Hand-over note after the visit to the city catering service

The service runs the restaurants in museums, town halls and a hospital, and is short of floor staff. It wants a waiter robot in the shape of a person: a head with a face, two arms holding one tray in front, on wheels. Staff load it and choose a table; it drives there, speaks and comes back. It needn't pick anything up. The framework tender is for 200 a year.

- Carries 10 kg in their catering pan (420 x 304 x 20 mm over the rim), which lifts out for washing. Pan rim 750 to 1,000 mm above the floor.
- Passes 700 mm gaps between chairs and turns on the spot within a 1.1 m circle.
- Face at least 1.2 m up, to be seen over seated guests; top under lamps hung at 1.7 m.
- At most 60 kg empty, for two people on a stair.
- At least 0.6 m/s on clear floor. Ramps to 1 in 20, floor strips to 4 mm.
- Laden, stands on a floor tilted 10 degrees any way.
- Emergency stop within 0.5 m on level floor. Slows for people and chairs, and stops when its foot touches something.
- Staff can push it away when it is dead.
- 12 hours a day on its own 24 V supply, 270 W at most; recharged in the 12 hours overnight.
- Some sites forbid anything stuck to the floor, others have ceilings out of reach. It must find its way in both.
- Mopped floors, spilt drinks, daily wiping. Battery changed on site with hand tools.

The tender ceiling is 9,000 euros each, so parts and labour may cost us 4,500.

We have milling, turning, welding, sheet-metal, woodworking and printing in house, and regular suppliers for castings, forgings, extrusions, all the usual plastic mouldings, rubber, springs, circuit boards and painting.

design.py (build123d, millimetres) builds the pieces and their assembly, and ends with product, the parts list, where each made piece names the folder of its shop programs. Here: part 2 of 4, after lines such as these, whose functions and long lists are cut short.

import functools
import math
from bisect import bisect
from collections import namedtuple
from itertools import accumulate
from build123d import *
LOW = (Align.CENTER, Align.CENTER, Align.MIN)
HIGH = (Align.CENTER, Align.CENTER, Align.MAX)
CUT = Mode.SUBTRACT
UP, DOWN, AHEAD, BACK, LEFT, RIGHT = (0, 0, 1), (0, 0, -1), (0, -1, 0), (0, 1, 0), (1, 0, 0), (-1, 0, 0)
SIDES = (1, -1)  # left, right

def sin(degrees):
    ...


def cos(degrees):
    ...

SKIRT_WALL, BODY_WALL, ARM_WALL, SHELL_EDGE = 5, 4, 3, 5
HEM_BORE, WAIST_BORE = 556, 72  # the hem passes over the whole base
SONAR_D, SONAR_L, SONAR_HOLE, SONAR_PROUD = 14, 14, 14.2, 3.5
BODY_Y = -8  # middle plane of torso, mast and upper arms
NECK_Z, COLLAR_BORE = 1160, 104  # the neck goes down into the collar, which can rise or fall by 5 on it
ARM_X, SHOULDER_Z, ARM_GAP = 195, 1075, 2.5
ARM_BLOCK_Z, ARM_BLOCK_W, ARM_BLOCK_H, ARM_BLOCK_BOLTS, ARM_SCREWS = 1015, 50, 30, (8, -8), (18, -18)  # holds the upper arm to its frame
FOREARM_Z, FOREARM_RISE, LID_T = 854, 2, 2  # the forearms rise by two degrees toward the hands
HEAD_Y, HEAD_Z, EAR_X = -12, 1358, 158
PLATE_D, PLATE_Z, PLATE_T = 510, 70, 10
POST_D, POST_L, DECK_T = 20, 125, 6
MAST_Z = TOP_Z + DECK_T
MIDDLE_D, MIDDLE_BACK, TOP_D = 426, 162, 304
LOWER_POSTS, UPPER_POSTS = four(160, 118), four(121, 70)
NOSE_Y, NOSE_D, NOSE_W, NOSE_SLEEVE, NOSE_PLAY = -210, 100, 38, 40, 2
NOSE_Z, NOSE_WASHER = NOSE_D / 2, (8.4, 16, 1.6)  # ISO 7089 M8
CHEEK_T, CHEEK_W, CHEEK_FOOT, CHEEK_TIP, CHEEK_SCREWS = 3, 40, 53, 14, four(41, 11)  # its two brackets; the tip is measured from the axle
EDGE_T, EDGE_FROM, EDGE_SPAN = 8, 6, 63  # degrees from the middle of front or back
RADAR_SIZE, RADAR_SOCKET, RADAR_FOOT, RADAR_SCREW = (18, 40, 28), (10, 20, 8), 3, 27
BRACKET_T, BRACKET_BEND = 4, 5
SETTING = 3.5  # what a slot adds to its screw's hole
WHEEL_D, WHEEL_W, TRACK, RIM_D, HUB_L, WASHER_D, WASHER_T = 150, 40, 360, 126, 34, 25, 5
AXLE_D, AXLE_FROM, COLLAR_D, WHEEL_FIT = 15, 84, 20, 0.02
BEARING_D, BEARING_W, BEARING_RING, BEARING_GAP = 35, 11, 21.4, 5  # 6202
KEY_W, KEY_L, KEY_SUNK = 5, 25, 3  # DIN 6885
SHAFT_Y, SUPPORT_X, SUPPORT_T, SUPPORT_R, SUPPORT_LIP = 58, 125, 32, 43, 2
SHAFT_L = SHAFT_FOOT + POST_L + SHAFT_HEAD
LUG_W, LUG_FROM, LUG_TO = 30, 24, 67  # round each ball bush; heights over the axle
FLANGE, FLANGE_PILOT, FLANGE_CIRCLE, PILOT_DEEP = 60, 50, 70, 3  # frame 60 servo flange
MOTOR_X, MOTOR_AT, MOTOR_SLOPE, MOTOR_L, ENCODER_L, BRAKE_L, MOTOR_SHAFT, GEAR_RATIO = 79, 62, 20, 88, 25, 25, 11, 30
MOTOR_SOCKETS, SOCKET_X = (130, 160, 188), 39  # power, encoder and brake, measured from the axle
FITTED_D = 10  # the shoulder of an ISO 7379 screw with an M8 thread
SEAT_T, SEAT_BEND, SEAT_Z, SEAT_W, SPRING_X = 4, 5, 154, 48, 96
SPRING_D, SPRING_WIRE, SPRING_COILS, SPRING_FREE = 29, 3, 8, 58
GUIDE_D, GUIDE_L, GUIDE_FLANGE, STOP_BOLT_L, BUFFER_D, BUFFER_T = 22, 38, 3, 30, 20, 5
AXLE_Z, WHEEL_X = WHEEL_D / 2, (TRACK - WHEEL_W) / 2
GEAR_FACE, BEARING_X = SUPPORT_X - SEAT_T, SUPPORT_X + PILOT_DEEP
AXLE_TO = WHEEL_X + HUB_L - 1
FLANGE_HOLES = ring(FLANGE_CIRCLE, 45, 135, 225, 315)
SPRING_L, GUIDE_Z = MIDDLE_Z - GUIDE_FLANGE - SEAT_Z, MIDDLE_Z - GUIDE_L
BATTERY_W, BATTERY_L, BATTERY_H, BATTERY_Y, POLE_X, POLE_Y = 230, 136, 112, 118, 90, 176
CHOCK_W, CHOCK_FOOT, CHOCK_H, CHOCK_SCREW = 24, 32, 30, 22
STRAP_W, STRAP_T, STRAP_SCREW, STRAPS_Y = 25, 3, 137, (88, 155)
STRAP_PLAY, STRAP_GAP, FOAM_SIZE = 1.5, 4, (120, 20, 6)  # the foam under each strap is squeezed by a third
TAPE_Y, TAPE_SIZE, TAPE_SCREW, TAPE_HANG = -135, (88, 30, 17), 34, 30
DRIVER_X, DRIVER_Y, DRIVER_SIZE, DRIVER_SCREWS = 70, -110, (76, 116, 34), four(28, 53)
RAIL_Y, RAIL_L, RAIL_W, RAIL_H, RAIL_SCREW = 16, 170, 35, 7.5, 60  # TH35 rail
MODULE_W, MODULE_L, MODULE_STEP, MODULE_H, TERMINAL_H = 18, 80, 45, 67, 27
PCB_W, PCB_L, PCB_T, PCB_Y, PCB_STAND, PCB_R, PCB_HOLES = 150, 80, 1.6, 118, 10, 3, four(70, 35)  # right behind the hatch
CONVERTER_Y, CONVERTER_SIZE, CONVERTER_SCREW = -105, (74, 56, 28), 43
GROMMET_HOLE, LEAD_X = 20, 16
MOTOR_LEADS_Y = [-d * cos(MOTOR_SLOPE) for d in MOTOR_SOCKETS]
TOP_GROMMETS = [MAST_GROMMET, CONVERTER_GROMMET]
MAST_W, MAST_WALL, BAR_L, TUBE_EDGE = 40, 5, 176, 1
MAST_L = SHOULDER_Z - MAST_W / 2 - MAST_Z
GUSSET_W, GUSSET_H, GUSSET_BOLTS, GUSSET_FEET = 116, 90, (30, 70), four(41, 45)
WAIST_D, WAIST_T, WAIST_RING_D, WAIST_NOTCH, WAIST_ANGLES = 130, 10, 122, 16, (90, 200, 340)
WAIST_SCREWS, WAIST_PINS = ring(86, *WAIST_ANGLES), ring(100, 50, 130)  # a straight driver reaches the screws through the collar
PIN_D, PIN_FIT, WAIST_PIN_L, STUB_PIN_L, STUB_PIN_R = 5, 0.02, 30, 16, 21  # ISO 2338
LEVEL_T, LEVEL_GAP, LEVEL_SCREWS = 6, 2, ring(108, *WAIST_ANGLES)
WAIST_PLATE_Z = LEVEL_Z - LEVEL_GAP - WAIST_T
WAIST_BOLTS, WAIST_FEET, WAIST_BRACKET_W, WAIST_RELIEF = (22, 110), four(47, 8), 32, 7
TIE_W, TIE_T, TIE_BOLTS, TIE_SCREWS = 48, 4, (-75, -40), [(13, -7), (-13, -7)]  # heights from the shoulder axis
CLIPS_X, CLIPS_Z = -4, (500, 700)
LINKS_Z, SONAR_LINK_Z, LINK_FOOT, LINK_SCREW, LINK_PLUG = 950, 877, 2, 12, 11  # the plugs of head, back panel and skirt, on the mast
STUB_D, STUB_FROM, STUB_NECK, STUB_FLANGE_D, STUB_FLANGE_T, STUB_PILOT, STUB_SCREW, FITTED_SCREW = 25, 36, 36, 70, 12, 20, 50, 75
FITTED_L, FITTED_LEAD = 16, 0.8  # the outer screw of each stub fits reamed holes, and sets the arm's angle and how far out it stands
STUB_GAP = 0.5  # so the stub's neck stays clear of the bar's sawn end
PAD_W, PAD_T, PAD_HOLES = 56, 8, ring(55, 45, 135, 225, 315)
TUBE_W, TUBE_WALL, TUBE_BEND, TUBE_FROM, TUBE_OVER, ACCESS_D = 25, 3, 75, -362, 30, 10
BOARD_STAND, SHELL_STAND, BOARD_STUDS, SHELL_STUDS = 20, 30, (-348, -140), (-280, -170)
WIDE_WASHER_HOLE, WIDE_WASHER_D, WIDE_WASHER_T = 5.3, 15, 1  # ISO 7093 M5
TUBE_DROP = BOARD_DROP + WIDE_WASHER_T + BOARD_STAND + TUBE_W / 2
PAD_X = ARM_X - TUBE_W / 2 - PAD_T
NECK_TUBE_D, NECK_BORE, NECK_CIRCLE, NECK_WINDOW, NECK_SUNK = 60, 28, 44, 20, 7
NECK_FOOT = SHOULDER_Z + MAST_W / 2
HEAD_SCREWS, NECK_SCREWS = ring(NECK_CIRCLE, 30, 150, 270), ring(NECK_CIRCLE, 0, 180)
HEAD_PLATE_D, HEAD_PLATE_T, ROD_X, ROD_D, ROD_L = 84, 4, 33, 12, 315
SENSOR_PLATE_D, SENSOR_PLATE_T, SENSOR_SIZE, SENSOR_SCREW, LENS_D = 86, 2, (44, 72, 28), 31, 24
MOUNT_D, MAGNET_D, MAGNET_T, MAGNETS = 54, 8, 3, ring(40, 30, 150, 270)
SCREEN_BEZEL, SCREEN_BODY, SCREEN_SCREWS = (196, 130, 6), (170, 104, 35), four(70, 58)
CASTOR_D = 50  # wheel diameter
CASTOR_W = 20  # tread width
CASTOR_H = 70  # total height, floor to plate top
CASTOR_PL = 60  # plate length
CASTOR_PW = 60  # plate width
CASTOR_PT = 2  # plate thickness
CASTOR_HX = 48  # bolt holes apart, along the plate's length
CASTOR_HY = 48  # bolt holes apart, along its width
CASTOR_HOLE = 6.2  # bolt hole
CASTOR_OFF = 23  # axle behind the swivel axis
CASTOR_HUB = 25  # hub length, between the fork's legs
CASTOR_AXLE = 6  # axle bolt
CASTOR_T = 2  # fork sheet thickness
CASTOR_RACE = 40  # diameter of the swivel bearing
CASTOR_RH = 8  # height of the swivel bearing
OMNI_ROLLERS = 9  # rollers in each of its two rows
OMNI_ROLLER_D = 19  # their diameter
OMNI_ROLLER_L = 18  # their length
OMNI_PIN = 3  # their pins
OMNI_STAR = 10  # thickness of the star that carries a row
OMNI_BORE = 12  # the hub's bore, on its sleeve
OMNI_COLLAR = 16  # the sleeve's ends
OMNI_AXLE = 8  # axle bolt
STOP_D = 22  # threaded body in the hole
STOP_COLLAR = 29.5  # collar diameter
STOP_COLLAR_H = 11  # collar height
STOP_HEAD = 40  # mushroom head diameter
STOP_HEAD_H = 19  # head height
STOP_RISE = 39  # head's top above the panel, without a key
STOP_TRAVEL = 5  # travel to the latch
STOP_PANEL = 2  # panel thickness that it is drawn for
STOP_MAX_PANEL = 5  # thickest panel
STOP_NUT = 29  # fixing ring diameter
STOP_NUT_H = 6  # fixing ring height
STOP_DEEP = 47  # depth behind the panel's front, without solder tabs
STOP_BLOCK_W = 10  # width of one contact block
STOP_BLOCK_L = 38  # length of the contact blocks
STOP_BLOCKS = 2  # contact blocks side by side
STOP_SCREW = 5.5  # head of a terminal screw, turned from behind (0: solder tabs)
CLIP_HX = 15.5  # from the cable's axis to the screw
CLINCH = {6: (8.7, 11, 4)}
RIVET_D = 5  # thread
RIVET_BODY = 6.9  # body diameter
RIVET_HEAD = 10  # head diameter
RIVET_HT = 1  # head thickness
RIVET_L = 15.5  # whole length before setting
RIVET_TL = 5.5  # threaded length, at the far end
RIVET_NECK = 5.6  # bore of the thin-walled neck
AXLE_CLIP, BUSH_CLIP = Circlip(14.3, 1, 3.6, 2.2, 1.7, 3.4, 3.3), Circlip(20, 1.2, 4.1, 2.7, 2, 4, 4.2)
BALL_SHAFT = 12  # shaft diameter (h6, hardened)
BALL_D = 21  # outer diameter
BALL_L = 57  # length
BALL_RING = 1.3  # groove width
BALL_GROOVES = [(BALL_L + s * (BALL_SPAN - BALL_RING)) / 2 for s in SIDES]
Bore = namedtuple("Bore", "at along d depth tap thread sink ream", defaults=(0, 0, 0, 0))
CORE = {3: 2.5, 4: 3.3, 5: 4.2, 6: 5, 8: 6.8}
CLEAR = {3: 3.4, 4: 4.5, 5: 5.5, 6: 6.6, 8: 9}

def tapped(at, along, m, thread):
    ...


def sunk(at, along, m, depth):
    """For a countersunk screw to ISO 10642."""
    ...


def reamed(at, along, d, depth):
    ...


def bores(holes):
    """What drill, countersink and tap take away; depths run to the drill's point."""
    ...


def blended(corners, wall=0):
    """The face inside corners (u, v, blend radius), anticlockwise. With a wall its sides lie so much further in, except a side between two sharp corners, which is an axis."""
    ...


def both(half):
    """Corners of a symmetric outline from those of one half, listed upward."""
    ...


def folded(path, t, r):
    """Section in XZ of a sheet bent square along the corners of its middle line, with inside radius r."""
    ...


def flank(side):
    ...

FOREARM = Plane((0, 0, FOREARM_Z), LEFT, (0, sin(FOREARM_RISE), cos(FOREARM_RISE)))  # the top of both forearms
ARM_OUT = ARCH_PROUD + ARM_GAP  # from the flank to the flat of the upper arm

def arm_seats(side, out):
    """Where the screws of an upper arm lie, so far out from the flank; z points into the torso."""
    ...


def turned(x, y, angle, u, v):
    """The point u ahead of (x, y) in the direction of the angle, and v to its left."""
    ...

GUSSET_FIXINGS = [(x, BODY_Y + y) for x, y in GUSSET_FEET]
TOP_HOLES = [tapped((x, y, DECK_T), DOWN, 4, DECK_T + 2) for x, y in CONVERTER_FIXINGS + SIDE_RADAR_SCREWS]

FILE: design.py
def make_top_deck():
    with BuildPart() as deck:
        with BuildSketch():
            Circle(TOP_D / 2)
            for places, d in ((UPPER_POSTS, CLEAR[8]), (GUSSET_FIXINGS, CLEAR[6]), (TOP_GROMMETS, GROMMET_HOLE)):
                with Locations(*places):
                    Circle(d / 2, mode=CUT)
        extrude(amount=DECK_T)
        add(bores(TOP_HOLES), mode=CUT)
    return deck.part


POST_HOLES = [tapped((0, 0, 0), UP, 8, 20), tapped((0, 0, POST_L), DOWN, 8, 20)]


def make_post():
    with BuildPart() as post:
        Cylinder(POST_D / 2, POST_L, align=LOW)
        chamfer(post.edges().filter_by(GeomType.CIRCLE), 0.5)
        add(bores(POST_HOLES), mode=CUT)
    return post.part


def strip(path, t, r, width, holes=(), slots=()):
    """A bent strip of even width, centred on y = 0; its slots take M5 and run along x."""
    with BuildPart() as bent:
        extrude(folded(path, t, r), width / 2, both=True)
        if holes:
            add(bores(holes), mode=CUT)
        for place in slots:
            with BuildSketch(Plane(place)):
                SlotCenterToCenter(SETTING, CLEAR[5])
            extrude(amount=t, mode=CUT)
    return bent.part


CHOCK_PATH = [(CHOCK_FOOT, BRACKET_T / 2), (BRACKET_T / 2, BRACKET_T / 2), (BRACKET_T / 2, CHOCK_H)]


def make_battery_bracket():
    return strip(CHOCK_PATH, BRACKET_T, BRACKET_BEND, CHOCK_W, slots=[(CHOCK_SCREW, 0, 0)])


CHEEK_X = (NOSE_SLEEVE + CHEEK_T) / 2
CHEEK_PATH = [(CHEEK_FOOT, -CHEEK_T / 2), (CHEEK_X, -CHEEK_T / 2), (CHEEK_X, NOSE_Z - PLATE_Z - CHEEK_TIP)]


def make_nose_bracket():
    """The axle bolt is tightened in its slot while the bare base stands on a flat table, so that the nose wheel is level with the castors"""
    with BuildPart() as bracket:
        add(strip(CHEEK_PATH, CHEEK_T, BRACKET_BEND, CHEEK_W, slots=[(x, y, -CHEEK_T) for x, y in CHEEK_SCREWS[:2]]))
        with BuildSketch(Plane.YZ.shift_origin((0, 0, NOSE_Z - PLATE_Z))):
            SlotCenterToCenter(SETTING, CLEAR[8], rotation=90)
        extrude(amount=CHEEK_X + CHEEK_T, mode=CUT)
        fillet(bracket.edges().filter_by(Axis.X).group_by(Axis.Z)[0], 10)
    return bracket.part


STRAP_X = (BATTERY_W + STRAP_T) / 2 + STRAP_PLAY
STRAP_PATH = both([(STRAP_SCREW + 8, STRAP_T / 2), (STRAP_X, STRAP_T / 2), (STRAP_X, BATTERY_H + STRAP_GAP + STRAP_T / 2)])


def make_battery_strap():
    return strip(STRAP_PATH, STRAP_T, BRACKET_BEND, STRAP_W, [Bore((s * STRAP_SCREW, 0, 0), UP, CLEAR[5], 6) for s in SIDES])


# ================================================================ wheel drives
# Their pieces lie about the axle, z outward, with x toward the motor; in the axle support, y is up.
BEARING_DEEP, LIP_BORE = SUPPORT_T - SUPPORT_LIP, 30
BEARING_SEAT, REGISTER = BEARING_D - 0.005, FLANGE_PILOT + 0.04  # one K7 bore for both 6202; H8 for the gearbox
SUPPORT_HOLES = [turned(0, 0, s * MOTOR_SLOPE, u, v) for s in SIDES for u, v in FLANGE_HOLES]  # for either hand
BUSH_SEAT = BALL_D + 0.02  # H7


def support_outline():
    inner, outer = SHAFT_Y - LUG_W / 2, SHAFT_Y + LUG_W / 2
    with BuildSketch() as outline:
        Circle(SUPPORT_R)
        add(blended(both([(outer, LUG_FROM, 1), (outer, LUG_TO, 1), (inner, LUG_TO, 1), (inner, SUPPORT_R + 1, 9)])))
        fillet([v for v in outline.vertices() if abs(v.Y - LUG_FROM) < 0.01 and abs(v.X) < inner], 6)
    return outline.sketch


def make_axle_support():
    with BuildPart() as support:
        extrude(support_outline(), SUPPORT_T)
        for d, depth in ((LIP_BORE, SUPPORT_T), (BEARING_SEAT, BEARING_DEEP), (REGISTER, PILOT_DEEP)):
            Cylinder(d / 2, depth, align=LOW, mode=CUT)
        chamfer([e for e in support.edges().filter_by(GeomType.CIRCLE) if (round(2 * e.radius), round(e.center().Z)) in ((BEARING_D, PILOT_DEEP), (FLANGE_PILOT, 0))], 0.5)
        with Locations(*SUPPORT_HOLES):
            Hole(CLEAR[5] / 2)
        with Locations(*[Plane((s * SHAFT_Y, LUG_TO, SUPPORT_T / 2), LEFT, BACK) for s in SIDES]):
            CounterSinkHole(BUSH_SEAT / 2, BUSH_SEAT / 2 + 0.3, LUG_TO - LUG_FROM + 1, 90)
    return support.part


GROOVE_X = BEARING_X - 1.1  # DIN 471, groove 14.3 x 1.1
COLLAR_X = SUPPORT_X + BEARING_DEEP
# diameter, from, to; the bearings' seat is ground to k5
AXLE_STEPS = [(AXLE_D - WHEEL_FIT, AXLE_FROM, GROOVE_X), (AXLE_CLIP.groove, GROOVE_X, BEARING_X), (AXLE_D + 0.005, BEARING_X, COLLAR_X), (COLLAR_D, COLLAR_X, WHEEL_X), (AXLE_D - WHEEL_FIT, WHEEL_X, AXLE_TO)]
AXLE_HOLE = tapped((0, 0, AXLE_TO), DOWN, 6, 16)
WHEEL_KEY_L, WHEEL_KEY_X = 12, WHEEL_X + 8
KEYWAYS = [(102, KEY_L), (WHEEL_KEY_X, WHEEL_KEY_L)]


def make_axle():
    with BuildPart() as axle:
        for d, start, end in AXLE_STEPS:
            with Locations((0, 0, start)):
                Cylinder(d / 2, end - start, align=LOW)
        chamfer(axle.edges().group_by(Axis.Z)[0] + axle.edges().group_by(Axis.Z)[-1], 0.8)
        with BuildSketch(Plane((AXLE_D / 2 - KEY_SUNK, 0, 0), UP, LEFT)):
            for place, length in KEYWAYS:
                with Locations((place, 0)):
                    SlotOverall(length, KEY_W)
        extrude(amount=KEY_W, mode=CUT)
        add(bores([AXLE_HOLE]), mode=CUT)
    return axle.part


def make_bearing_spacer():
    with BuildPart() as spacer:
        Cylinder(COLLAR_D / 2, BEARING_GAP, align=LOW)
        Hole(AXLE_D / 2 + 0.1)
    return spacer.part


def make_wheel_washer():
    with BuildPart() as washer:
        Cylinder(WASHER_D / 2, WASHER_T, align=LOW)
        Hole(CLEAR[6] / 2)
    return washer.part


def seat_path(side):
    x, z = side * (GEAR_FACE + SEAT_T / 2), SEAT_Z - AXLE_Z - SEAT_T / 2
    return [(x, -SUPPORT_R), (x, z), (side * (SPRING_X - 20), z)]


def make_left_motor_bracket():
    """Clamped between gearhead and axle support; its flange carries the spring."""
    top = SEAT_Z - AXLE_Z
    with BuildPart() as bracket:
        with BuildSketch(Plane.YZ) as side:
            Circle(SUPPORT_R)
            Rectangle(SEAT_W, top, align=(Align.CENTER, Align.MIN))
            fillet([v for v in side.vertices() if 0 < v.Y < SUPPORT_R], 10)
            Circle(FLANGE_PILOT / 2 + 0.2, mode=CUT)
            with Locations(*[turned(0, 0, -MOTOR_SLOPE, u, v) for u, v in FLANGE_HOLES]):
                Circle(CLEAR[5] / 2, mode=CUT)
        extrude(amount=SUPPORT_X + 1)
        extrude(folded(seat_path(1), SEAT_T, SEAT_BEND), SUPPORT_R + 1, both=True, mode=Mode.INTERSECT)
        with BuildSketch(Plane((SPRING_X, 0, top))):
            Circle(FITTED_D / 2 + 1)  # clears the stop bolt
        extrude(amount=-SEAT_T, mode=CUT)
    return bracket.part


def make_right_motor_bracket():
    with BuildPart() as bracket:
        add(mirror(make_left_motor_bracket(), Plane.YZ, mode=Mode.PRIVATE))
    return bracket.part


GUIDE_HOLE = Bore((0, 0, GUIDE_L), DOWN, CORE[8], GUIDE_L + 7, 8, GUIDE_L + 3)


def make_spring_guide():
    with BuildPart() as guide:
        Cylinder(GUIDE_D / 2, GUIDE_L, align=LOW)
        chamfer(guide.edges().sort_by(Axis.Z)[0], 0.5)
        with Locations((0, 0, GUIDE_L)):
            Cylinder(SPRING_D / 2 + 1, GUIDE_FLANGE, align=HIGH)
        add(bores([GUIDE_HOLE]), mode=CUT)
    return guide.part


def make_spring():
    with BuildPart() as spring:
        Cylinder(SPRING_D / 2, SPRING_L, align=LOW)
        Hole(SPRING_D / 2 - SPRING_WIRE)
    return spring.part


def make_buffer():
    with BuildPart() as buffer:
        Cylinder(BUFFER_D / 2, BUFFER_T, align=LOW)
        Hole(FITTED_D / 2 - 0.1)
    return buffer.part


# ================================================================ mast, shoulders, neck
MAST_FACE = MAST_W / 2
MAST_HOLES = [*(Bore((MAST_FACE, 0, z), RIGHT, CLEAR[6], MAST_W + 3) for z in (*GUSSET_BOLTS, *(WAIST_PLATE_Z - MAST_Z - d for d in WAIST_BOLTS))),
              *(Bore((0, MAST_FACE, SHOULDER_Z - MAST_Z + z), AHEAD, CLEAR[6], MAST_W + 3) for z in TIE_BOLTS),
              *(tapped((CLIPS_X + CLIP_HX, MAST_FACE, z - MAST_Z), AHEAD, 5, MAST_WALL + 2) for z in CLIPS_Z),
              *(tapped((*turned(0, 0, a, MAST_FACE, s * LINK_SCREW), z - MAST_Z), (-cos(a), -sin(a), 0), 3, MAST_WALL + 1) for a, z in ((90, LINKS_Z), (180, LINKS_Z), (270, SONAR_LINK_Z)) for s in SIDES)]


def make_mast():
    with BuildPart() as mast:
        with BuildSketch():
            RectangleRounded(MAST_W, MAST_W, TUBE_EDGE)
            Rectangle(MAST_W - 2 * MAST_WALL, MAST_W - 2 * MAST_WALL, mode=CUT)
        extrude(amount=MAST_L)
        add(bores(MAST_HOLES), mode=CUT)
    return mast.part


GUSSET_PATH = [(MAST_FACE + 33, BRACKET_T / 2), (MAST_FACE + BRACKET_T / 2, BRACKET_T / 2), (MAST_FACE + BRACKET_T / 2, GUSSET_H)]


def make_mast_gusset():
    holes = [*(Bore((MAST_FACE, 0, z), LEFT, CLEAR[6], 7) for z in GUSSET_BOLTS), *(Bore((x, y, 0), UP, CLEAR[6], 7) for x, y in GUSSET_FEET[:2])]
    with BuildPart() as gusset:
        add(strip(GUSSET_PATH, BRACKET_T, BRACKET_BEND, GUSSET_W, holes))
        extrude(Plane.YZ * blended(both([(GUSSET_W / 2, 0, 0), (GUSSET_W / 2, 22, 10), (MAST_FACE - 3, GUSSET_H, 10)])), 60, dir=LEFT, mode=Mode.INTERSECT)
    return gusset.part


WAIST_PATH = [(MAST_FACE + 37, -BRACKET_T / 2), (MAST_FACE + BRACKET_T / 2, -BRACKET_T / 2), (MAST_FACE + BRACKET_T / 2, -WAIST_BOLTS[1] - 11)]


def make_waist_bracket():
    """A notch in each edge lets a front waist screw pass, however low the skirt seat is set; turned round for the right side"""
    holes = [*(Bore((MAST_FACE, 0, -d), LEFT, CLEAR[6], 7) for d in WAIST_BOLTS), *(Bore((x, y, 0), DOWN, CLEAR[5], 7) for x, y in WAIST_FEET[:2])]
    x, y = WAIST_SCREWS[-1]
    with BuildPart() as bracket:
        add(strip(WAIST_PATH, BRACKET_T, BRACKET_BEND, WAIST_BRACKET_W, holes))
        with BuildSketch():
            with Locations(*[(x, s * (y - WAIST_RELIEF / 2)) for s in SIDES]):
                SlotCenterToCenter(WAIST_RELIEF, WAIST_RELIEF, rotation=90)
        extrude(amount=-BRACKET_T, mode=CUT)
    return bracket.part


def disc(d, t, bore, clear=(), holes=()):
    """A round plate with a bore, clearance holes (places, size) and drilled holes."""
    with BuildPart() as plate:
        with BuildSketch():
            Circle(d / 2)
            Circle(bore / 2, mode=CUT)
            for places, m in clear:
                with Locations(*places):
                    Circle(CLEAR[m] / 2, mode=CUT)
        extrude(amount=t)
        if holes:
            add(bores(holes), mode=CUT)
    return plate.part


WAIST_HOLES = [*(tapped((x, y, 0), UP, m, WAIST_T + 2) for m, places in ((6, WAIST_SCREWS), (5, WAIST_FEET)) for x, y in places),
               *(reamed((x, y, 0), UP, PIN_D - PIN_FIT, WAIST_T + 3) for x, y in WAIST_PINS)]
LEVEL_HOLES = [*(tapped((x, y, 0), UP, 6, LEVEL_T + 2) for x, y in LEVEL_SCREWS), *(Bore((x, y, 0), UP, CLEAR[m], LEVEL_T + 3) for m, places in ((6, WAIST_SCREWS), (PIN_D, WAIST_PINS)) for x, y in places)]


def notched_disc(t, holes):
    """Its notch takes the sonars' lead as the skirt comes down."""
    with BuildPart() as plate:
        add(disc(WAIST_D, t, WAIST_BORE, holes=holes))
        Box(WAIST_NOTCH, WAIST_D, t, align=(Align.CENTER, Align.MAX, Align.MIN), mode=CUT)
        fillet([e for e in plate.edges().filter_by(Axis.Z) if abs(abs(e.center().X) - WAIST_NOTCH / 2) < 0.01], 3)
    return plate.part


def make_waist_plate():
    return notched_disc(WAIST_T, WAIST_HOLES)


def make_skirt_seat():
    return notched_disc(LEVEL_T, LEVEL_HOLES)


def make_waist_ring():
    return disc(WAIST_RING_D, BRACKET_T, WAIST_BORE, [(WAIST_SCREWS + LEVEL_SCREWS, 6), (WAIST_PINS, PIN_D)])


BAR_HOLES = [*(Bore((s * BAR_L / 2, 0, 0), (-s, 0, 0), STUB_D - 0.3, BAR_L / 2 - STUB_FROM + 3, ream=STUB_D) for s in SIDES),
             *(Bore((s * STUB_SCREW, MAST_FACE, 0), AHEAD, CLEAR[8], MAST_FACE) for s in SIDES), *(reamed((s * FITTED_SCREW, MAST_FACE, 0), AHEAD, FITTED_D, MAST_FACE) for s in SIDES),
             *(Bore((x, MAST_FACE, z), AHEAD, CLEAR[6], MAST_W + 3) for x, z in TIE_SCREWS), *(tapped((x, y - BODY_Y, MAST_FACE), DOWN, 6, 13.5) for x, y in NECK_SCREWS)]


def make_shoulder_bar():
    with BuildPart() as bar:
        Box(BAR_L, MAST_W, MAST_W)
        add(bores(BAR_HOLES), mode=CUT)
    return bar.part


TIE_HOLES = [*((0, z) for z in TIE_BOLTS), *TIE_SCREWS]
TIE_SEATS = [Bore((x, y, TIE_T), DOWN, CLINCH[6][0], TIE_T + 4) for x, y in TIE_HOLES]


def tie_plate(holes):
    """Two of them clamp mast and shoulder bar between them."""
    with BuildPart() as tie:
        with BuildSketch():
            with Locations((0, TIE_BOLTS[0] - 15)):
                RectangleRounded(TIE_W, 25 - TIE_BOLTS[0], 6, align=(Align.CENTER, Align.MIN))
        extrude(amount=TIE_T)
        add(bores(holes), mode=CUT)
    return tie.part


def make_rear_tie():
    return tie_plate([seat._replace(d=CLEAR[6]) for seat in TIE_SEATS])


def make_front_tie():
    return tie_plate(TIE_SEATS)


STUB_NECK_X = BAR_L / 2 + STUB_GAP
STUB_STEPS = [(STUB_D - 0.05, STUB_FROM, STUB_NECK_X), (STUB_NECK, STUB_NECK_X, PAD_X - STUB_FLANGE_T), (STUB_FLANGE_D, PAD_X - STUB_FLANGE_T, PAD_X), (STUB_PILOT - 0.2, PAD_X, PAD_X + 4)]
FITTED_FLOOR = MAST_FACE - FITTED_L - 1  # from the stub's axis; the screw's head bears on the bar
STUB_HOLES = [tapped((STUB_D / 2, 0, STUB_SCREW), RIGHT, 8, STUB_D + 3),
              reamed((STUB_D / 2, 0, FITTED_SCREW), RIGHT, FITTED_D, STUB_D / 2 - FITTED_FLOOR)._replace(sink=FITTED_D + 2 * FITTED_LEAD), tapped((FITTED_FLOOR, 0, FITTED_SCREW), RIGHT, 8, 18),
              *(Bore((x, y, PAD_X), DOWN, CLEAR[6], STUB_FLANGE_T + 3) for x, y in PAD_HOLES), reamed((STUB_PIN_R, 0, PAD_X), DOWN, PIN_D - PIN_FIT, STUB_FLANGE_T + 3)]


def make_shoulder_stub():
    with BuildPart() as stub:
        for d, start, end in STUB_STEPS:
            with Locations((0, 0, start)):
                Cylinder(d / 2, end - start, align=LOW)
        chamfer(stub.edges().group_by(Axis.Z)[0] + stub.edges().group_by(Axis.Z)[-1], 1)
        add(bores(STUB_HOLES), mode=CUT)
    return stub.part


PAD_TAPS = [*(tapped((x, y, 0), UP, 6, PAD_T + 2) for x, y in PAD_HOLES), reamed((STUB_PIN_R, 0, 0), UP, PIN_D + PIN_FIT, PAD_T + 3)]


def make_shoulder_plate():
    with BuildPart() as plate:
        with BuildSketch():
            RectangleRounded(PAD_W, PAD_W, 8)
            Circle(STUB_PILOT / 2, mode=CUT)
        extrude(amount=PAD_T)
        add(bores(PAD_TAPS), mode=CUT)
    return plate.part


TUBE_ANGLE = 90 + FOREARM_RISE
TUBE_CORNER = (BODY_Y + TUBE_DROP * sin(FOREARM_RISE)) / cos(FOREARM_RISE)  # where the two legs' middle lines cross
TUBE_UPRIGHT = SHOULDER_Z + TUBE_OVER - FOREARM.from_local_coords((0, TUBE_CORNER, -TUBE_DROP)).Z
STUDS = [(y, up) for up, places in ((1, BOARD_STUDS), (-1, SHELL_STUDS)) for y in places]
# each screw passes through the far wall, and clamps only the wall under its standoff
TUBE_HOLES = [Bore((0, y, face * TUBE_W / 2 - TUBE_DROP), (0, 0, -face), d, TUBE_WALL + 4) for y, up in STUDS for face, d in ((up, CLEAR[5]), (-up, ACCESS_D))]
TUBE_HOLES += [Bore(tuple(FOREARM.to_local_coords(Vector(TUBE_W / 2, BODY_Y, ARM_BLOCK_Z + z))), RIGHT, CLEAR[5], TUBE_W + 3) for z in ARM_BLOCK_BOLTS]


def make_arm_frame():
    with BuildPart() as frame:
        with BuildLine(Plane.YZ) as path:
            FilletPolyline((TUBE_FROM, -TUBE_DROP), (TUBE_CORNER, -TUBE_DROP), turned(TUBE_CORNER, -TUBE_DROP, TUBE_ANGLE, TUBE_UPRIGHT, 0), radius=TUBE_BEND)
        with BuildSketch(Plane((0, TUBE_FROM, -TUBE_DROP), LEFT, BACK)):
            RectangleRounded(TUBE_W, TUBE_W, TUBE_EDGE)
            Rectangle(TUBE_W - 2 * TUBE_WALL, TUBE_W - 2 * TUBE_WALL, mode=CUT)
        sweep(path=path.line)
        add(bores(TUBE_HOLES), mode=CUT)
    return frame.part


ARM_BLOCK_FACE, ARM_BLOCK_X = flank(1).offset(ARM_OUT + ARM_WALL + 0.1), ARM_X - TUBE_W / 2
ARM_BLOCK_HOLES = [*(tapped((ARM_BLOCK_X, 0, ARM_BLOCK_Z + z), RIGHT, 5, 12) for z in ARM_BLOCK_BOLTS), *(tapped(seat.origin, -seat.z_dir, 5, 12) for seat in arm_seats(1, ARM_OUT + ARM_WALL))]


def make_arm_block():
    """Lies between the frame and the flat of the upper arm; turned round for the right arm."""
    with BuildPart() as block:
        with Locations((ARM_BLOCK_X, 0, ARM_BLOCK_Z)):
            Box(ARM_BLOCK_W, ARM_BLOCK_W, ARM_BLOCK_H, align=(Align.MAX, Align.CENTER, Align.CENTER))
        split(bisect_by=ARM_BLOCK_FACE)
        add(bores(ARM_BLOCK_HOLES), mode=CUT)
    return block.part


NECK_L = NECK_Z - NECK_FOOT
NECK_HOLES = [*(tapped((x, y, NECK_L), DOWN, 5, 15) for x, y in HEAD_SCREWS), *(Bore((x, y, NECK_L), DOWN, CLEAR[6], NECK_L + 3) for x, y in NECK_SCREWS),
              Bore((0, NECK_TUBE_D / 2, NECK_WINDOW), AHEAD, NECK_WINDOW, NECK_TUBE_D / 2)]
NECK_SEAT_D = 11


def make_neck_tube():
    with BuildPart() as tube:
        Cylinder(NECK_TUBE_D / 2, NECK_L, align=LOW)
        chamfer(tube.edges().filter_by(GeomType.CIRCLE), 1)
        Hole(NECK_BORE / 2)
        add(bores(NECK_HOLES), mode=CUT)
        with Locations(*[(x, y, NECK_L) for x, y in NECK_SCREWS]):
            Cylinder(NECK_SEAT_D / 2, NECK_SUNK, align=HIGH, mode=CUT)
    return tube.part


RODS = [(s * ROD_X, 0) for s in SIDES]
HEAD_PLATE_HOLES = [sunk((x, y, 0), UP, 4, HEAD_PLATE_T + 3) for x, y in RODS]
ROD_HOLES = [tapped((0, 0, 0), UP, 4, 12), tapped((0, 0, ROD_L), DOWN, 4, 12)]
SENSOR_FIXINGS = [(0, s * SENSOR_SCREW) for s in SIDES]


def make_head_plate():
    return disc(HEAD_PLATE_D, HEAD_PLATE_T, NECK_BORE, [(HEAD_SCREWS, 5)], HEAD_PLATE_HOLES)


def make_sensor_rod():
    with BuildPart() as rod:
        Cylinder(ROD_D / 2, ROD_L, align=LOW)
        add(bores(ROD_HOLES), mode=CUT)
    return rod.part


def make_sensor_plate():
    return disc(SENSOR_PLATE_D, SENSOR_PLATE_T, LENS_D + 0.5, [([(x, y - HEAD_Y) for x, y in RODS], 4), (SENSOR_FIXINGS, 3)])


def make_main_board():
    with BuildPart() as board:
        with BuildSketch():
            RectangleRounded(PCB_W, PCB_L, PCB_R)
            with Locations(*PCB_HOLES):
                Circle(1.6, mode=CUT)
        extrude(amount=PCB_T)
    return board.part

# ================================================================ standard parts
def shank(m, length, start=0):
    return Pos(0, 0, -length) * Solid.make_cone(m / 2 - 0.4, m / 2, 0.4).fuse(Solid.make_cylinder(m / 2, length - start - 0.4, Plane.XY.offset(0.4)))


@functools.cache
def make_screw(standard, m, length):
    """ISO4762 cap, ISO7380 button or ISO10642 countersunk head."""
    with BuildPart() as screw:
        add(shank(m, length))
        if standard == "ISO4762":
            top, key = m, {3: 2.5, 4: 3, 5: 4, 6: 5, 8: 6}[m]
            Cylinder({3: 5.5, 4: 7, 5: 8.5, 6: 10, 8: 13}[m] / 2, top, align=LOW)
            chamfer(screw.edges().sort_by(Axis.Z)[-1], 0.08 * m)
        elif standard == "ISO7380":
            top, key, r = 0.55 * m, {3: 2, 4: 2.5, 5: 3, 6: 4, 8: 5}[m], {3: 5.7, 4: 7.6, 5: 9.5, 6: 10.5, 8: 14}[m] / 2
            with BuildSketch(Plane.XZ):
                with BuildLine():
                    Polyline((0.55 * r, top), (0, top), (0, 0), (r, 0), (r, 0.15 * top))
                    RadiusArc((0.55 * r, top), (r, 0.15 * top), 1.1 * r)
                make_face()
            revolve(axis=Axis.Z)
        else:
            top, key = 0, {4: 2.5, 5: 3, 8: 5}[m]
            Cone(m / 2, 1.12 * m, 0.62 * m, align=HIGH)
        with BuildSketch(Plane.XY.offset(top)):
            RegularPolygon(key / 2, 6, major_radius=False)
        extrude(amount=-0.42 * m, mode=CUT)
    return screw.part


def make_set_screw(m, length):
    """ISO 4026, flat point."""
    with BuildPart() as screw:
        add(shank(m, length))
        with BuildSketch():
            RegularPolygon(m / 4, 6, major_radius=False)
        extrude(amount=-m / 2, mode=CUT)
    return screw.part


def make_tapping_screw():
    """Pan head, 2.9 x 9.5."""
    with BuildPart() as screw:
        with BuildSketch(Plane.XZ):
            Polygon((0, -9.5), (0.3, -9.5), (1.45, -7.2), (1.45, 0), (2.75, 0), (2.75, 1.4), (1.8, 2.4), (0, 2.4), align=None)
        revolve(axis=Axis.Z)
        with Locations((0, 0, 2.4)):
            Box(3, 0.6, 1.4, align=HIGH, mode=CUT)
            Box(0.6, 3, 1.4, align=HIGH, mode=CUT)
    return screw.part


def make_nut(m, across, height, insert=0):
    with BuildPart() as nut:
        with BuildSketch():
            RegularPolygon(across / 2, 6, major_radius=False)
        extrude(amount=height)
        Cylinder(0.47 * across, height + insert, align=LOW)
        Hole(m / 2)
    return nut.part


def make_washer(bore, d, t):
    with BuildPart() as washer:
        Cylinder(d / 2, t, align=LOW)
        Hole(bore / 2)
    return washer.part


def make_wide_washer():
    with BuildPart() as washer:
        Cylinder(WIDE_WASHER_D / 2, WIDE_WASHER_T, align=LOW)
        fillet(washer.edges().filter_by(GeomType.CIRCLE).sort_by(Axis.Z)[-1], 0.2 * WIDE_WASHER_T)  # the punch rolls one edge over
        Hole(WIDE_WASHER_HOLE / 2)
    return washer.part


def make_shoulder_screw(length):
    """ISO 7379, shoulder 10, thread M8."""
    with BuildPart() as screw:
        add(shank(8, 13, 2.8))
        Cylinder(6.25 / 2, 2.8, align=HIGH)
        Cylinder(FITTED_D / 2 - 0.01, length, align=LOW)
        with Locations((0, 0, length)):
            Cylinder(8, 7, align=LOW)
        with BuildSketch(Plane.XY.offset(length + 7)):
            RegularPolygon(2.5, 6, major_radius=False)
        extrude(amount=-4.2, mode=CUT)
    return screw.part


def make_standoff(m, across, length, depth, stud=0):
    with BuildPart() as standoff:
        with BuildSketch():
            RegularPolygon(across / 2, 6, major_radius=False, rotation=30)
        extrude(amount=length)
        with Locations((0, 0, length)):
            Cylinder(m / 2, depth, align=HIGH, mode=CUT)
        if stud:
            add(shank(m, stud))
        else:
            Cylinder(m / 2, depth, align=LOW, mode=CUT)
    return standoff.part


def make_key(width, length):
    with BuildPart() as key:
        with BuildSketch():
            SlotOverall(length, width)
        extrude(amount=width)
    return key.part


def make_pin(length):
    with BuildPart() as pin:
        Cylinder(PIN_D / 2, length, align=LOW)
        chamfer(pin.edges().filter_by(GeomType.CIRCLE), 0.5)
    return pin.part


SHAFT_HOLES = [tapped((0, 0, 0), UP, 6, 15), tapped((0, 0, SHAFT_L), DOWN, 6, 15)]


def make_shaft():
    with BuildPart() as shaft:
        Cylinder(BALL_SHAFT / 2, SHAFT_L, align=LOW)
        chamfer(shaft.edges().filter_by(GeomType.CIRCLE), 0.5)
        add(bores(SHAFT_HOLES), mode=CUT)
    return shaft.part


def make_ball_bush():
    with BuildPart() as bush:
        Cylinder(BALL_D / 2, BALL_L, align=LOW)
        chamfer(bush.edges().filter_by(GeomType.CIRCLE), BALL_D * 0.02)
        with Locations(*[(0, 0, z) for z in BALL_GROOVES]):
            Cylinder(BALL_D, BALL_RING, mode=CUT)
            Cylinder(BUSH_CLIP.groove / 2, BALL_RING)
        with Locations((0, 0, 0), (0, 0, BALL_L - BALL_D * 0.03)):  # the end seals lie a little inside the sleeve
            Cylinder(BALL_D * 0.3 + BALL_SHAFT * 0.2, BALL_D * 0.03, align=LOW, mode=CUT)
        Cylinder(BALL_SHAFT / 2 + 0.02, BALL_L, align=LOW, mode=CUT)
    return bush.part


def make_clinch_nut(m):
    hole, d, height = CLINCH[m]
    with BuildPart() as nut:
        Cylinder(d / 2, height, align=LOW)
        Cylinder(hole / 2, 0.9, align=HIGH)
        Hole(m / 2)
    return nut.part


def make_rivet_nut():
    with BuildPart() as nut:
        Cylinder(RIVET_HEAD / 2, RIVET_HT, align=LOW)
        Cylinder(RIVET_BODY / 2, RIVET_L - RIVET_HT, align=HIGH)
        chamfer(nut.faces().sort_by(Axis.Z)[0].edges(), 0.4)
        with Locations((0, 0, (RIVET_HT - RIVET_L) / 2 - 0.3)):
            with PolarLocations(RIVET_BODY / 2, 24):  # straight knurl
                Box(0.3, 0.06 * RIVET_BODY, RIVET_L - RIVET_HT - 0.6, mode=CUT)
        Cylinder(RIVET_D / 2, 3 * RIVET_L, mode=CUT)
        with Locations((0, 0, RIVET_HT - RIVET_L + RIVET_TL)):  # the neck that folds
            Cylinder(RIVET_NECK / 2, RIVET_L, align=LOW, mode=CUT)
    return nut.part


def make_foam():
    with BuildPart() as foam:
        Box(*FOAM_SIZE, align=HIGH)
    return foam.part


def make_link_socket(size):
    """Its leads come in at +y, its plug from -y."""
    w, l, h = size
    with BuildPart() as socket:
        with BuildSketch():
            SlotOverall(2 * LINK_SCREW + 8, 8)
            with Locations((LINK_SCREW, 0), (-LINK_SCREW, 0)):
                Circle(CLEAR[3] / 2, mode=CUT)
        extrude(amount=LINK_FOOT)
        Box(w, l, h, align=LOW)
        add(make_link_plug(size), mode=CUT)
    return socket.part


def make_link_plug(size):
    w, l, h = size
    with BuildPart() as plug:
        with Locations((0, 0, h / 2)):
            Box(w - 3, l / 2 + LINK_PLUG, h - 3, align=(Align.CENTER, Align.MAX, Align.CENTER))
        chamfer(plug.edges().filter_by(Axis.Y).group_by(Axis.Z)[0], 1.5)  # it goes in one way up only
        with Locations((0, -l / 2 - LINK_PLUG / 2, h - 1.5)):
            Box(5, LINK_PLUG - 2, 3, align=LOW)  # latch
    return plug.part


def make_grommet():
    with BuildPart() as grommet:
        Cylinder(GROMMET_HOLE / 2 - 0.05, DECK_T, align=LOW)
        with Locations((0, 0, DECK_T)):
            Cylinder(GROMMET_HOLE / 2 + 1.5, 1.5, align=LOW)
        Cone(GROMMET_HOLE / 2 - 0.6, GROMMET_HOLE / 2 + 0.5, 3, align=HIGH)  # barbs
        Hole(GROMMET_HOLE / 2 - 1.5)
        with PolarLocations(GROMMET_HOLE / 2, 4):
            Box(6, 1.5, 6, mode=CUT)
    return grommet.part


def make_magnet():
    with BuildPart() as magnet:
        Cylinder(MAGNET_D / 2, MAGNET_T, align=LOW)
    return magnet.part


# ================================================================ bought units
def keyed_bore(d, key, depth, start, length):
    """A bore along z with its keyway toward +x."""
    return [Solid.make_cylinder(d / 2, length, Plane.XY.offset(start)), Solid.make_box(d / 2 + depth, key, length, Plane((0, -key / 2, start)))]


def make_wheel_hub():
    with BuildPart() as hub:
        Cylinder(RIM_D / 2, WHEEL_W, align=LOW)
        for start in (0, WHEEL_W - 14):  # dished on both sides
            with BuildSketch(Plane.XY.offset(start)):
                Circle(RIM_D / 2 - 7)
                Circle(18, mode=CUT)
            extrude(amount=14, mode=CUT)
        with Locations((0, 0, HUB_L)):
            Cylinder(19, WHEEL_W, align=LOW, mode=CUT)
        add(keyed_bore(AXLE_D, KEY_W, 2.3, 0, WHEEL_W), mode=CUT)
    return hub.part


def make_tyre():
    with BuildPart() as tyre:
        Cylinder(WHEEL_D / 2, WHEEL_W, align=LOW)
        fillet(tyre.edges().filter_by(GeomType.CIRCLE), 6)
        Hole(RIM_D / 2)
    return tyre.part


MOTOR_FACE = Plane((MOTOR_AT, 0, MOTOR_X), UP, LEFT)  # z runs into the motor
GEAR_BACK = MOTOR_X - FLANGE / 2 - 1


def make_gearhead_case():
    with BuildPart() as case:
        with BuildSketch(Plane.XY.offset(GEAR_BACK)):
            RectangleRounded(FLANGE + 2, FLANGE + 2, 5)
        extrude(amount=GEAR_FACE - GEAR_BACK)
        with BuildSketch(MOTOR_FACE):
            RectangleRounded(FLANGE, FLANGE, 5)
        extrude(amount=-MOTOR_AT + 20)
        with Locations((0, 0, GEAR_FACE)):
            Cylinder(FLANGE_PILOT / 2, SEAT_T + PILOT_DEEP - 0.3, align=LOW)  # its end keeps the bearings in, without pressing on them
            Cylinder(LIP_BORE / 2, SEAT_T + PILOT_DEEP, align=LOW, mode=CUT)
        Hole(12.55)
        with Locations((0, 0, MOTOR_X - 12)):
            Cylinder(26.5, 36, align=LOW, mode=CUT)  # room of the gears
        with Locations(MOTOR_FACE):
            Cylinder(11.05, MOTOR_AT - 20, align=HIGH, mode=CUT)
            with Locations((0, 0, -16)):
                Cylinder(14.1, 8, mode=CUT)
            Cylinder(FLANGE_PILOT / 2 + 0.02, PILOT_DEEP + 0.5, align=HIGH, mode=CUT)
            with Locations(*FLANGE_HOLES):
                Cylinder(2, 12, align=HIGH, mode=CUT)
        with Locations(*[(x, y, GEAR_FACE) for x, y in FLANGE_HOLES]):
            Cylinder(2.5, 12, align=HIGH, mode=CUT)
    return case.part


def make_gearhead_output():
    with BuildPart() as output:
        with Locations((0, 0, GEAR_BACK + 1)):
            Cylinder(12.5, GEAR_FACE - GEAR_BACK - 1, align=LOW)
        with Locations((0, 0, MOTOR_X + 7)):
            Cylinder(25.5, 10, align=LOW)  # crown wheel
        with Locations((0, 0, MOTOR_X - 11.9)):
            Cylinder(13.5, 35.8, align=LOW)  # its shoulders lie between the case's bearings
        add(keyed_bore(AXLE_D, KEY_W, 2.3, 0, GEAR_FACE), mode=CUT)
    return output.part


def make_gearhead_input():
    with BuildPart() as pinion:
        with Locations((0, 0, -4)):
            Cylinder(11, 30, align=HIGH)
        with Locations((0, 0, -16)):
            Cylinder(14, 7.8)  # collar in the case's bearing
        with Locations((0, 0, -34)):
            Cone(4, 6.8, 13, align=HIGH)
        add(keyed_bore(MOTOR_SHAFT, 4, 1.8, -27, 27), mode=CUT)
    return pinion.part


BRAKE_AT = MOTOR_L + ENCODER_L
MOTOR_PLUGS = [Location((SOCKET_X - MOTOR_X, 0, d - MOTOR_AT), (0, 90, 0)) for d in MOTOR_SOCKETS]


def make_motor_stator():
    with BuildPart() as stator:
        with BuildSketch() as core:
            Rectangle(FLANGE, FLANGE)
            chamfer(core.vertices(), 16)
        extrude(amount=MOTOR_L)
        with BuildSketch():
            RectangleRounded(FLANGE, FLANGE, 5)
            with Locations(*FLANGE_HOLES):
                Circle(CLEAR[4] / 2, mode=CUT)
        extrude(amount=7)
        Cylinder(FLANGE_PILOT / 2, PILOT_DEEP, align=HIGH)
        Cylinder(27, BRAKE_AT, align=LOW)
        with Locations(*MOTOR_PLUGS[:2]):
            Cylinder(8, 16, align=LOW)  # keyed sockets
        for r, start, length in ((MOTOR_SHAFT / 2 + 0.05, -PILOT_DEEP, PILOT_DEEP + BRAKE_AT), (16.4, 12, MOTOR_L - 22), (19, MOTOR_L + 4, 14)):
            with Locations((0, 0, start)):
                Cylinder(r, length, align=LOW, mode=CUT)
    return stator.part


def make_motor_brake():
    """Springs close it on the rotor's disc; its coil holds it open."""
    with BuildPart() as brake:
        with Locations((0, 0, BRAKE_AT)):
            Cylinder(25, BRAKE_L, align=LOW)
        chamfer(brake.edges().sort_by(Axis.Z)[-1], 2)
        with Locations(MOTOR_PLUGS[2]):
            Cylinder(5, 16, align=LOW)  # keyed socket
        with Locations((0, 0, BRAKE_AT)):
            Cylinder(16, 7, align=LOW, mode=CUT)
    return brake.part


MOTOR_KEY = Plane((MOTOR_SHAFT / 2 - 2.5, 0, -15), UP, LEFT)


def make_motor_rotor():
    with BuildPart() as rotor:
        for r, start, length in ((MOTOR_SHAFT / 2 - 0.01, -25, BRAKE_AT + 30), (16, 14, MOTOR_L - 26), (17, MOTOR_L + 9, 1.5), (15, BRAKE_AT + 3, 3.8)):  # shaft, magnets, encoder disc, brake disc
            with Locations((0, 0, start)):
                Cylinder(r, length, align=LOW)
        add(MOTOR_KEY * make_key(3.97, 16), mode=CUT)  # keyway 4 P9
    return rotor.part


CHARGE_PORT = (60, BATTERY_L / 2 + 8, 70)


def make_battery():
    with BuildPart() as battery:
        Box(BATTERY_W, BATTERY_L, BATTERY_H, align=LOW)
        fillet(battery.edges().filter_by(Axis.Z) + battery.edges().group_by(Axis.Z)[-1], 4)
        with Locations(*[(x, POLE_Y - BATTERY_Y, BATTERY_H) for x in (POLE_X, -POLE_X)]):
            Box(16, 11, 8, align=LOW)  # keyed single-pole plugs
        with Locations(CHARGE_PORT):
            Box(16, 8, 9, align=(Align.CENTER, Align.MAX, Align.CENTER))
    return battery.part


def make_contact_edge():
    """Laid round the bottom plate, with its middle on x."""
    r = PLATE_D / 2
    with BuildPart() as edge:
        with BuildSketch(Plane.XZ.rotated((0, 0, -EDGE_SPAN / 2))) as profile:
            with Locations((r, 0)):
                Rectangle(EDGE_T, PLATE_T, align=Align.MIN)
            fillet(profile.vertices().group_by(Axis.X)[-1], EDGE_T / 2)
        revolve(axis=Axis.Z, revolution_arc=EDGE_SPAN)
    return edge.part


def make_tape_sensor():
    with BuildPart() as sensor:
        Box(*TAPE_SIZE, align=HIGH)
        fillet(sensor.edges().filter_by(Axis.Z), 3)
        Cylinder(6, 8, align=LOW)
        with Locations((TAPE_SCREW, 0), (-TAPE_SCREW, 0)):
            Hole(CLEAR[4] / 2)
    return sensor.part


DRIVER_PLUGS = {"encoder": MOTOR_LEADS_Y[1], "motor": MOTOR_LEADS_Y[0], "power": DRIVER_Y + 13, "bus": DRIVER_Y + 38}


def make_driver():
    w, l, h = DRIVER_SIZE
    with BuildPart() as driver:
        with BuildSketch():
            RectangleRounded(w, l, 3)
            with Locations(*DRIVER_SCREWS):
                Circle(CLEAR[4] / 2, mode=CUT)
        extrude(amount=3)
        Box(w, l - 20, h, align=LOW)
        with Locations((w / 2, 0, h / 2 + 2), (-w / 2, 0, h / 2 + 2)):
            with GridLocations(0, 8, 1, 11):
                Box(12, 4, h, mode=CUT)  # cooling fins
        with Locations(*[(0, y - DRIVER_Y, h) for y in DRIVER_PLUGS.values()]):
            Box(24, 12, 8, align=LOW)
    return driver.part


def make_rail():
    with BuildPart() as rail:
        add(Rot(0, 0, 90) * strip(both([(RAIL_W / 2, RAIL_H - 0.5), (13, RAIL_H - 0.5), (13, 0.5)]), 1, 0.8, RAIL_L, [Bore((0, s * RAIL_SCREW, 0), UP, CLEAR[4], 4) for s in SIDES]))
    return rail.part


def make_rail_module(width=MODULE_W, lever=False):
    """A housing to DIN 43880 that snaps on the rail."""
    with BuildPart() as module:
        with BuildSketch(Plane.YZ):
            Polygon(*both([(MODULE_L / 2, 2), (MODULE_L / 2, MODULE_STEP), (22.5, MODULE_STEP), (22.5, MODULE_H)]), align=None)
            Polygon(*both([(RAIL_W / 2 + 1, 2), (RAIL_W / 2 - 0.5, RAIL_H - 1.6), (RAIL_W / 2 - 0.5, RAIL_H - 1), (RAIL_W / 2 + 0.05, RAIL_H - 1), (RAIL_W / 2 + 0.05, RAIL_H)]), align=None, mode=CUT)
        extrude(amount=width / 2, both=True)
        with Locations((0, 0, MODULE_H)):
            Box(12, 8 if lever else 26, 9 if lever else 2, align=LOW)
    return module.part


def make_converter():
    w, l, h = CONVERTER_SIZE
    with BuildPart() as converter:
        with BuildSketch():
            SlotOverall(2 * CONVERTER_SCREW + 12, 14)
            with Locations((CONVERTER_SCREW, 0), (-CONVERTER_SCREW, 0)):
                Circle(CLEAR[4] / 2, mode=CUT)
        extrude(amount=3)
        Box(w, l, h, align=LOW)
        with Locations((0, 0, h)):
            with GridLocations(7, 0, 9, 1):
                Box(4, l, 6, align=HIGH, mode=CUT)
    return converter.part


def make_sonar():
    with BuildPart() as sonar:
        Cylinder(SONAR_D / 2, SONAR_L, align=HIGH)
        chamfer(sonar.edges().filter_by(GeomType.CIRCLE), 0.5)
    return sonar.part


def make_radar():
    """Looks along x; the bus goes in and out at its top."""
    with BuildPart() as radar:
        Box(*RADAR_SIZE, align=LOW)
        fillet(radar.edges().filter_by(Axis.Z), 3)
        with BuildSketch():
            SlotOverall(2 * RADAR_SCREW + 10, 10, rotation=90)
            with Locations((0, RADAR_SCREW), (0, -RADAR_SCREW)):
                Circle(CLEAR[4] / 2, mode=CUT)
        extrude(amount=RADAR_FOOT)
        with Locations((0, 0, RADAR_SIZE[2])):
            Box(*RADAR_SOCKET, align=LOW)  # two keyed sockets
    return radar.part


def make_ceiling_sensor():
    with BuildPart() as sensor:
        Box(*SENSOR_SIZE, align=HIGH)
        fillet(sensor.edges().filter_by(Axis.Z), 4)
        Cylinder(LENS_D / 2, 11, align=LOW)
        with Locations(*SENSOR_FIXINGS):
            Cylinder(1.5, 8, align=HIGH, mode=CUT)
    return sensor.part


def make_screen_case():
    with BuildPart() as case:
        Box(*SCREEN_BEZEL, align=LOW)
        fillet(case.edges().filter_by(Axis.Z), 6)
        chamfer(case.faces().sort_by(Axis.Z)[-1].edges(), 1.5)
        Box(*SCREEN_BODY, align=HIGH)
        fillet(case.edges().filter_by(Axis.Z).group_by(Axis.Z)[0], 3)
        with Locations(*SCREEN_SCREWS):
            Cylinder(1.5, 5, align=LOW, mode=CUT)
        add(make_screen_glass(), mode=CUT)
    return case.part


def make_screen_glass():
    with BuildPart() as glass:
        with Locations((0, 0, SCREEN_BEZEL[2])):
            Box(155, 88, 1.5, align=HIGH)
    return glass.part


def make_castor_plate():
    with BuildPart() as plate:
        with Locations((0, 0, -CASTOR_PT / 2)):
            Box(CASTOR_PL, CASTOR_PW, CASTOR_PT)
        fillet(plate.edges().filter_by(Axis.Z), 2.5 * CASTOR_PT)
        with GridLocations(CASTOR_HX, CASTOR_HY, 2, 2):
            Hole(CASTOR_HOLE / 2)
        with Locations((0, 0, -CASTOR_PT)):  # upper ball race
            Cone(0.36 * CASTOR_RACE, 0.46 * CASTOR_RACE, 0.45 * CASTOR_RH, rotation=(180, 0, 0), align=LOW)
        floor = CASTOR_PT + CASTOR_RH + CASTOR_T
        Cylinder(CASTOR_AXLE / 2 + 1, floor + 0.2, align=HIGH)  # king pin, riveted under the fork
        with Locations((0, 0, -floor - 0.2)):
            Cone(0.8 * CASTOR_AXLE + 1, 0.6 * CASTOR_AXLE, 0.3 * CASTOR_AXLE, rotation=(180, 0, 0), align=LOW)
        Cylinder(0.8 * CASTOR_AXLE, CASTOR_PT, mode=CUT)  # the pin's head lies sunk in the plate
    return plate.part


def make_castor_fork():
    top, axle = -CASTOR_PT - CASTOR_RH, CASTOR_D / 2 - CASTOR_H
    with BuildPart() as fork:
        with BuildSketch(Plane.YZ):  # bent sheet: a crown and two legs
            with Locations((0, top - CASTOR_H)):
                RectangleRounded(CASTOR_HUB + 2 * CASTOR_T, 2 * CASTOR_H, 2.5 * CASTOR_T)
                RectangleRounded(CASTOR_HUB, 2 * CASTOR_H - 2 * CASTOR_T, 1.5 * CASTOR_T, mode=CUT)
        extrude(amount=2 * CASTOR_D, both=True)
        with BuildSketch(Plane.XZ):  # outline from the side
            with Locations((-CASTOR_OFF, axle)):
                Circle(1.3 * CASTOR_AXLE)
            with Locations((0, top - CASTOR_RH / 2)):
                Rectangle(CASTOR_RACE, CASTOR_RH)
            make_hull()
        extrude(amount=CASTOR_D, both=True, mode=Mode.INTERSECT)
        with Locations((0, 0, top)):  # lower ball race
            Cone(CASTOR_RACE / 2, 0.46 * CASTOR_RACE, 0.5 * CASTOR_RH, align=LOW)
        with Locations((0, 0, top)):
            Cylinder(CASTOR_AXLE / 2 + 1.1, 3 * CASTOR_RH, mode=CUT)
        with Locations(Location((-CASTOR_OFF, 0, axle), (90, 0, 0))):
            Cylinder(CASTOR_AXLE / 2, CASTOR_HUB + 2 * CASTOR_T + 1.6 * CASTOR_AXLE)
        for side in (-1, 1):  # bolt head and nut
            with BuildSketch(Plane((-CASTOR_OFF, side * (CASTOR_HUB / 2 + CASTOR_T), axle), (1, 0, 0), (0, side, 0))):
                RegularPolygon(0.8 * CASTOR_AXLE, 6, major_radius=False)
            extrude(amount=0.65 * CASTOR_AXLE)
    return fork.part


def make_castor_wheel():
    with BuildPart() as wheel:
        with Locations(Location((-CASTOR_OFF, 0, CASTOR_D / 2 - CASTOR_H), (90, 0, 0))):
            Cylinder(CASTOR_D / 2, CASTOR_W)
        fillet(wheel.edges().filter_by(GeomType.CIRCLE), 0.16 * CASTOR_W)
        for side in (-1, 1):
            with Locations(Location((-CASTOR_OFF, side * CASTOR_W / 2, CASTOR_D / 2 - CASTOR_H), (90, 0, 0))):
                Cylinder(0.38 * CASTOR_D, 0.06 * CASTOR_W, mode=CUT)  # the rim lies in from the tread
                Cylinder(0.33 * CASTOR_D, 0.6 * CASTOR_W, mode=CUT)
        with Locations(Location((-CASTOR_OFF, 0, CASTOR_D / 2 - CASTOR_H), (90, 0, 0))):
            Cylinder(0.9 * CASTOR_AXLE + 2, CASTOR_HUB - 0.4)
            Cylinder(CASTOR_AXLE / 2 + 0.1, 2 * CASTOR_HUB, mode=CUT)
    return wheel.part


ROLLER_R = (NOSE_D - OMNI_ROLLER_D) / 2
# each roller of the omni wheel, with z along its pin; those of one row fill the gaps of the other
ROLLERS = [Rot(0, 0, 180 * (2 * k + row) / OMNI_ROLLERS) * Location((ROLLER_R, 0, side * (NOSE_W - OMNI_ROLLER_D) / 2), (90, 0, 0)) for row, side in enumerate(SIDES) for k in range(OMNI_ROLLERS)]


def make_omni_hub():
    with BuildPart() as hub:
        Cylinder(OMNI_BORE, NOSE_W)
        with Locations(*[(0, 0, s * (NOSE_W - OMNI_ROLLER_D) / 2) for s in SIDES]):
            Cylinder(ROLLER_R + 5, OMNI_STAR)
        with Locations(*ROLLERS):
            Box(OMNI_ROLLER_D + 2, OMNI_ROLLER_D, OMNI_ROLLER_L + 0.4, mode=CUT)
            Cylinder(OMNI_PIN / 2, OMNI_ROLLER_L + 3)
        Hole(OMNI_BORE / 2)
    return hub.part


@functools.cache
def make_omni_roller():
    """A barrel that follows the wheel's round."""
    half = OMNI_ROLLER_L / 2
    end = math.sqrt((NOSE_D / 2) ** 2 - half ** 2) - ROLLER_R
    with BuildPart() as roller:
        with BuildSketch(Plane.XZ):
            with BuildLine():
                Polyline((end, half), (OMNI_PIN / 2 + 0.05, half), (OMNI_PIN / 2 + 0.05, -half), (end, -half))
                ThreePointArc((end, -half), (OMNI_ROLLER_D / 2, 0), (end, half))
            make_face()
        revolve(axis=Axis.Z)
    return roller.part


def make_omni_sleeve():
    """The inner rings of the hub's two ball bearings, and the spacer between them."""
    with BuildPart() as sleeve:
        Cylinder(OMNI_COLLAR / 2, NOSE_SLEEVE)
        Cylinder(OMNI_COLLAR, NOSE_W + 0.2, mode=CUT)
        Cylinder(OMNI_BORE / 2 - 0.03, NOSE_SLEEVE)
        Hole(OMNI_AXLE / 2 + 0.05)
    return sleeve.part


def make_stop_body():
    with BuildPart() as body:
        Cylinder(STOP_COLLAR / 2, STOP_COLLAR_H, align=LOW)
        fillet(body.edges().group_by(Axis.Z)[-1], 1.2)
        Cylinder(STOP_D / 2, STOP_MAX_PANEL + STOP_NUT_H + 2, rotation=(180, 0, 0), align=LOW)
        with Locations((0, 0, STOP_COLLAR_H)):
            Cylinder(0.41 * STOP_D + 0.15, 2 * STOP_TRAVEL + 2, mode=CUT)  # the head's stem slides here
    return body.part


def make_stop_head():
    with BuildPart() as head:
        with Locations((0, 0, STOP_RISE - STOP_HEAD_H / 2)):
            Cylinder(STOP_HEAD / 2, STOP_HEAD_H)
        fillet(head.edges().group_by(Axis.Z)[-1], 0.5 * STOP_HEAD_H)
        fillet(head.edges().group_by(Axis.Z)[0], 1.5)
        with Locations((0, 0, STOP_COLLAR_H - 0.8)):
            Cylinder(0.41 * STOP_D, STOP_RISE - STOP_COLLAR_H - 2, align=LOW)
        with BuildSketch(Plane.XY.offset(STOP_RISE)):  # arrows that show the way to turn
            for a in (0, 120, 240):
                SlotArc(CenterArc((0, 0), 0.19 * STOP_HEAD, a, 60), 0.035 * STOP_HEAD)
                with Locations(Location((0.19 * STOP_HEAD * math.cos(math.radians(a)), 0.19 * STOP_HEAD * math.sin(math.radians(a)), 0), (0, 0, a + 30))):
                    RegularPolygon(0.07 * STOP_HEAD, 3)
        extrude(amount=-0.7, mode=CUT)
    return head.part


def make_stop_nut():
    with BuildPart() as nut:
        with Locations((0, 0, -STOP_PANEL - STOP_NUT_H / 2)):
            Cylinder(STOP_NUT / 2, STOP_NUT_H)
            with PolarLocations(STOP_NUT / 2, 12):
                Cylinder(0.05 * STOP_NUT, STOP_NUT_H, mode=CUT)
            Cylinder(STOP_D / 2, STOP_NUT_H, mode=CUT)
    return nut.part


def make_stop_contacts():
    top = -STOP_MAX_PANEL - STOP_NUT_H - 2
    with BuildPart() as contacts:
        with Locations((0, 0, top - 3)):
            Box(STOP_COLLAR, STOP_COLLAR, 6)  # coupling on the body's end
        fillet(contacts.edges().filter_by(Axis.Z), 2)
        with Locations((0, 0, (top - 6 - STOP_DEEP) / 2)):
            with GridLocations(STOP_BLOCK_W, 0, STOP_BLOCKS, 1):
                Box(STOP_BLOCK_W - 0.3, STOP_BLOCK_L, STOP_DEEP + top - 6)
        with GridLocations(STOP_BLOCK_W, STOP_BLOCK_L, STOP_BLOCKS, 2):
            with Locations((0, 0, 8 - STOP_DEEP)):
                Box(4.5, 12, 4.5, mode=CUT)  # the wire goes in at the block's end
        with GridLocations(STOP_BLOCK_W, STOP_BLOCK_L - 10, STOP_BLOCKS, 2):
            with Locations((0, 0, -STOP_DEEP)):
                Cylinder(STOP_SCREW / 2 + 0.5, 6, mode=CUT)
            with Locations((0, 0, 2.2 - STOP_DEEP)):
                Cylinder(STOP_SCREW / 2, 2.4)  # terminal screw, sunk
            with Locations((0, 0, 1 - STOP_DEEP)):
                Box(STOP_SCREW, 1, 1.6, mode=CUT)
    return contacts.part
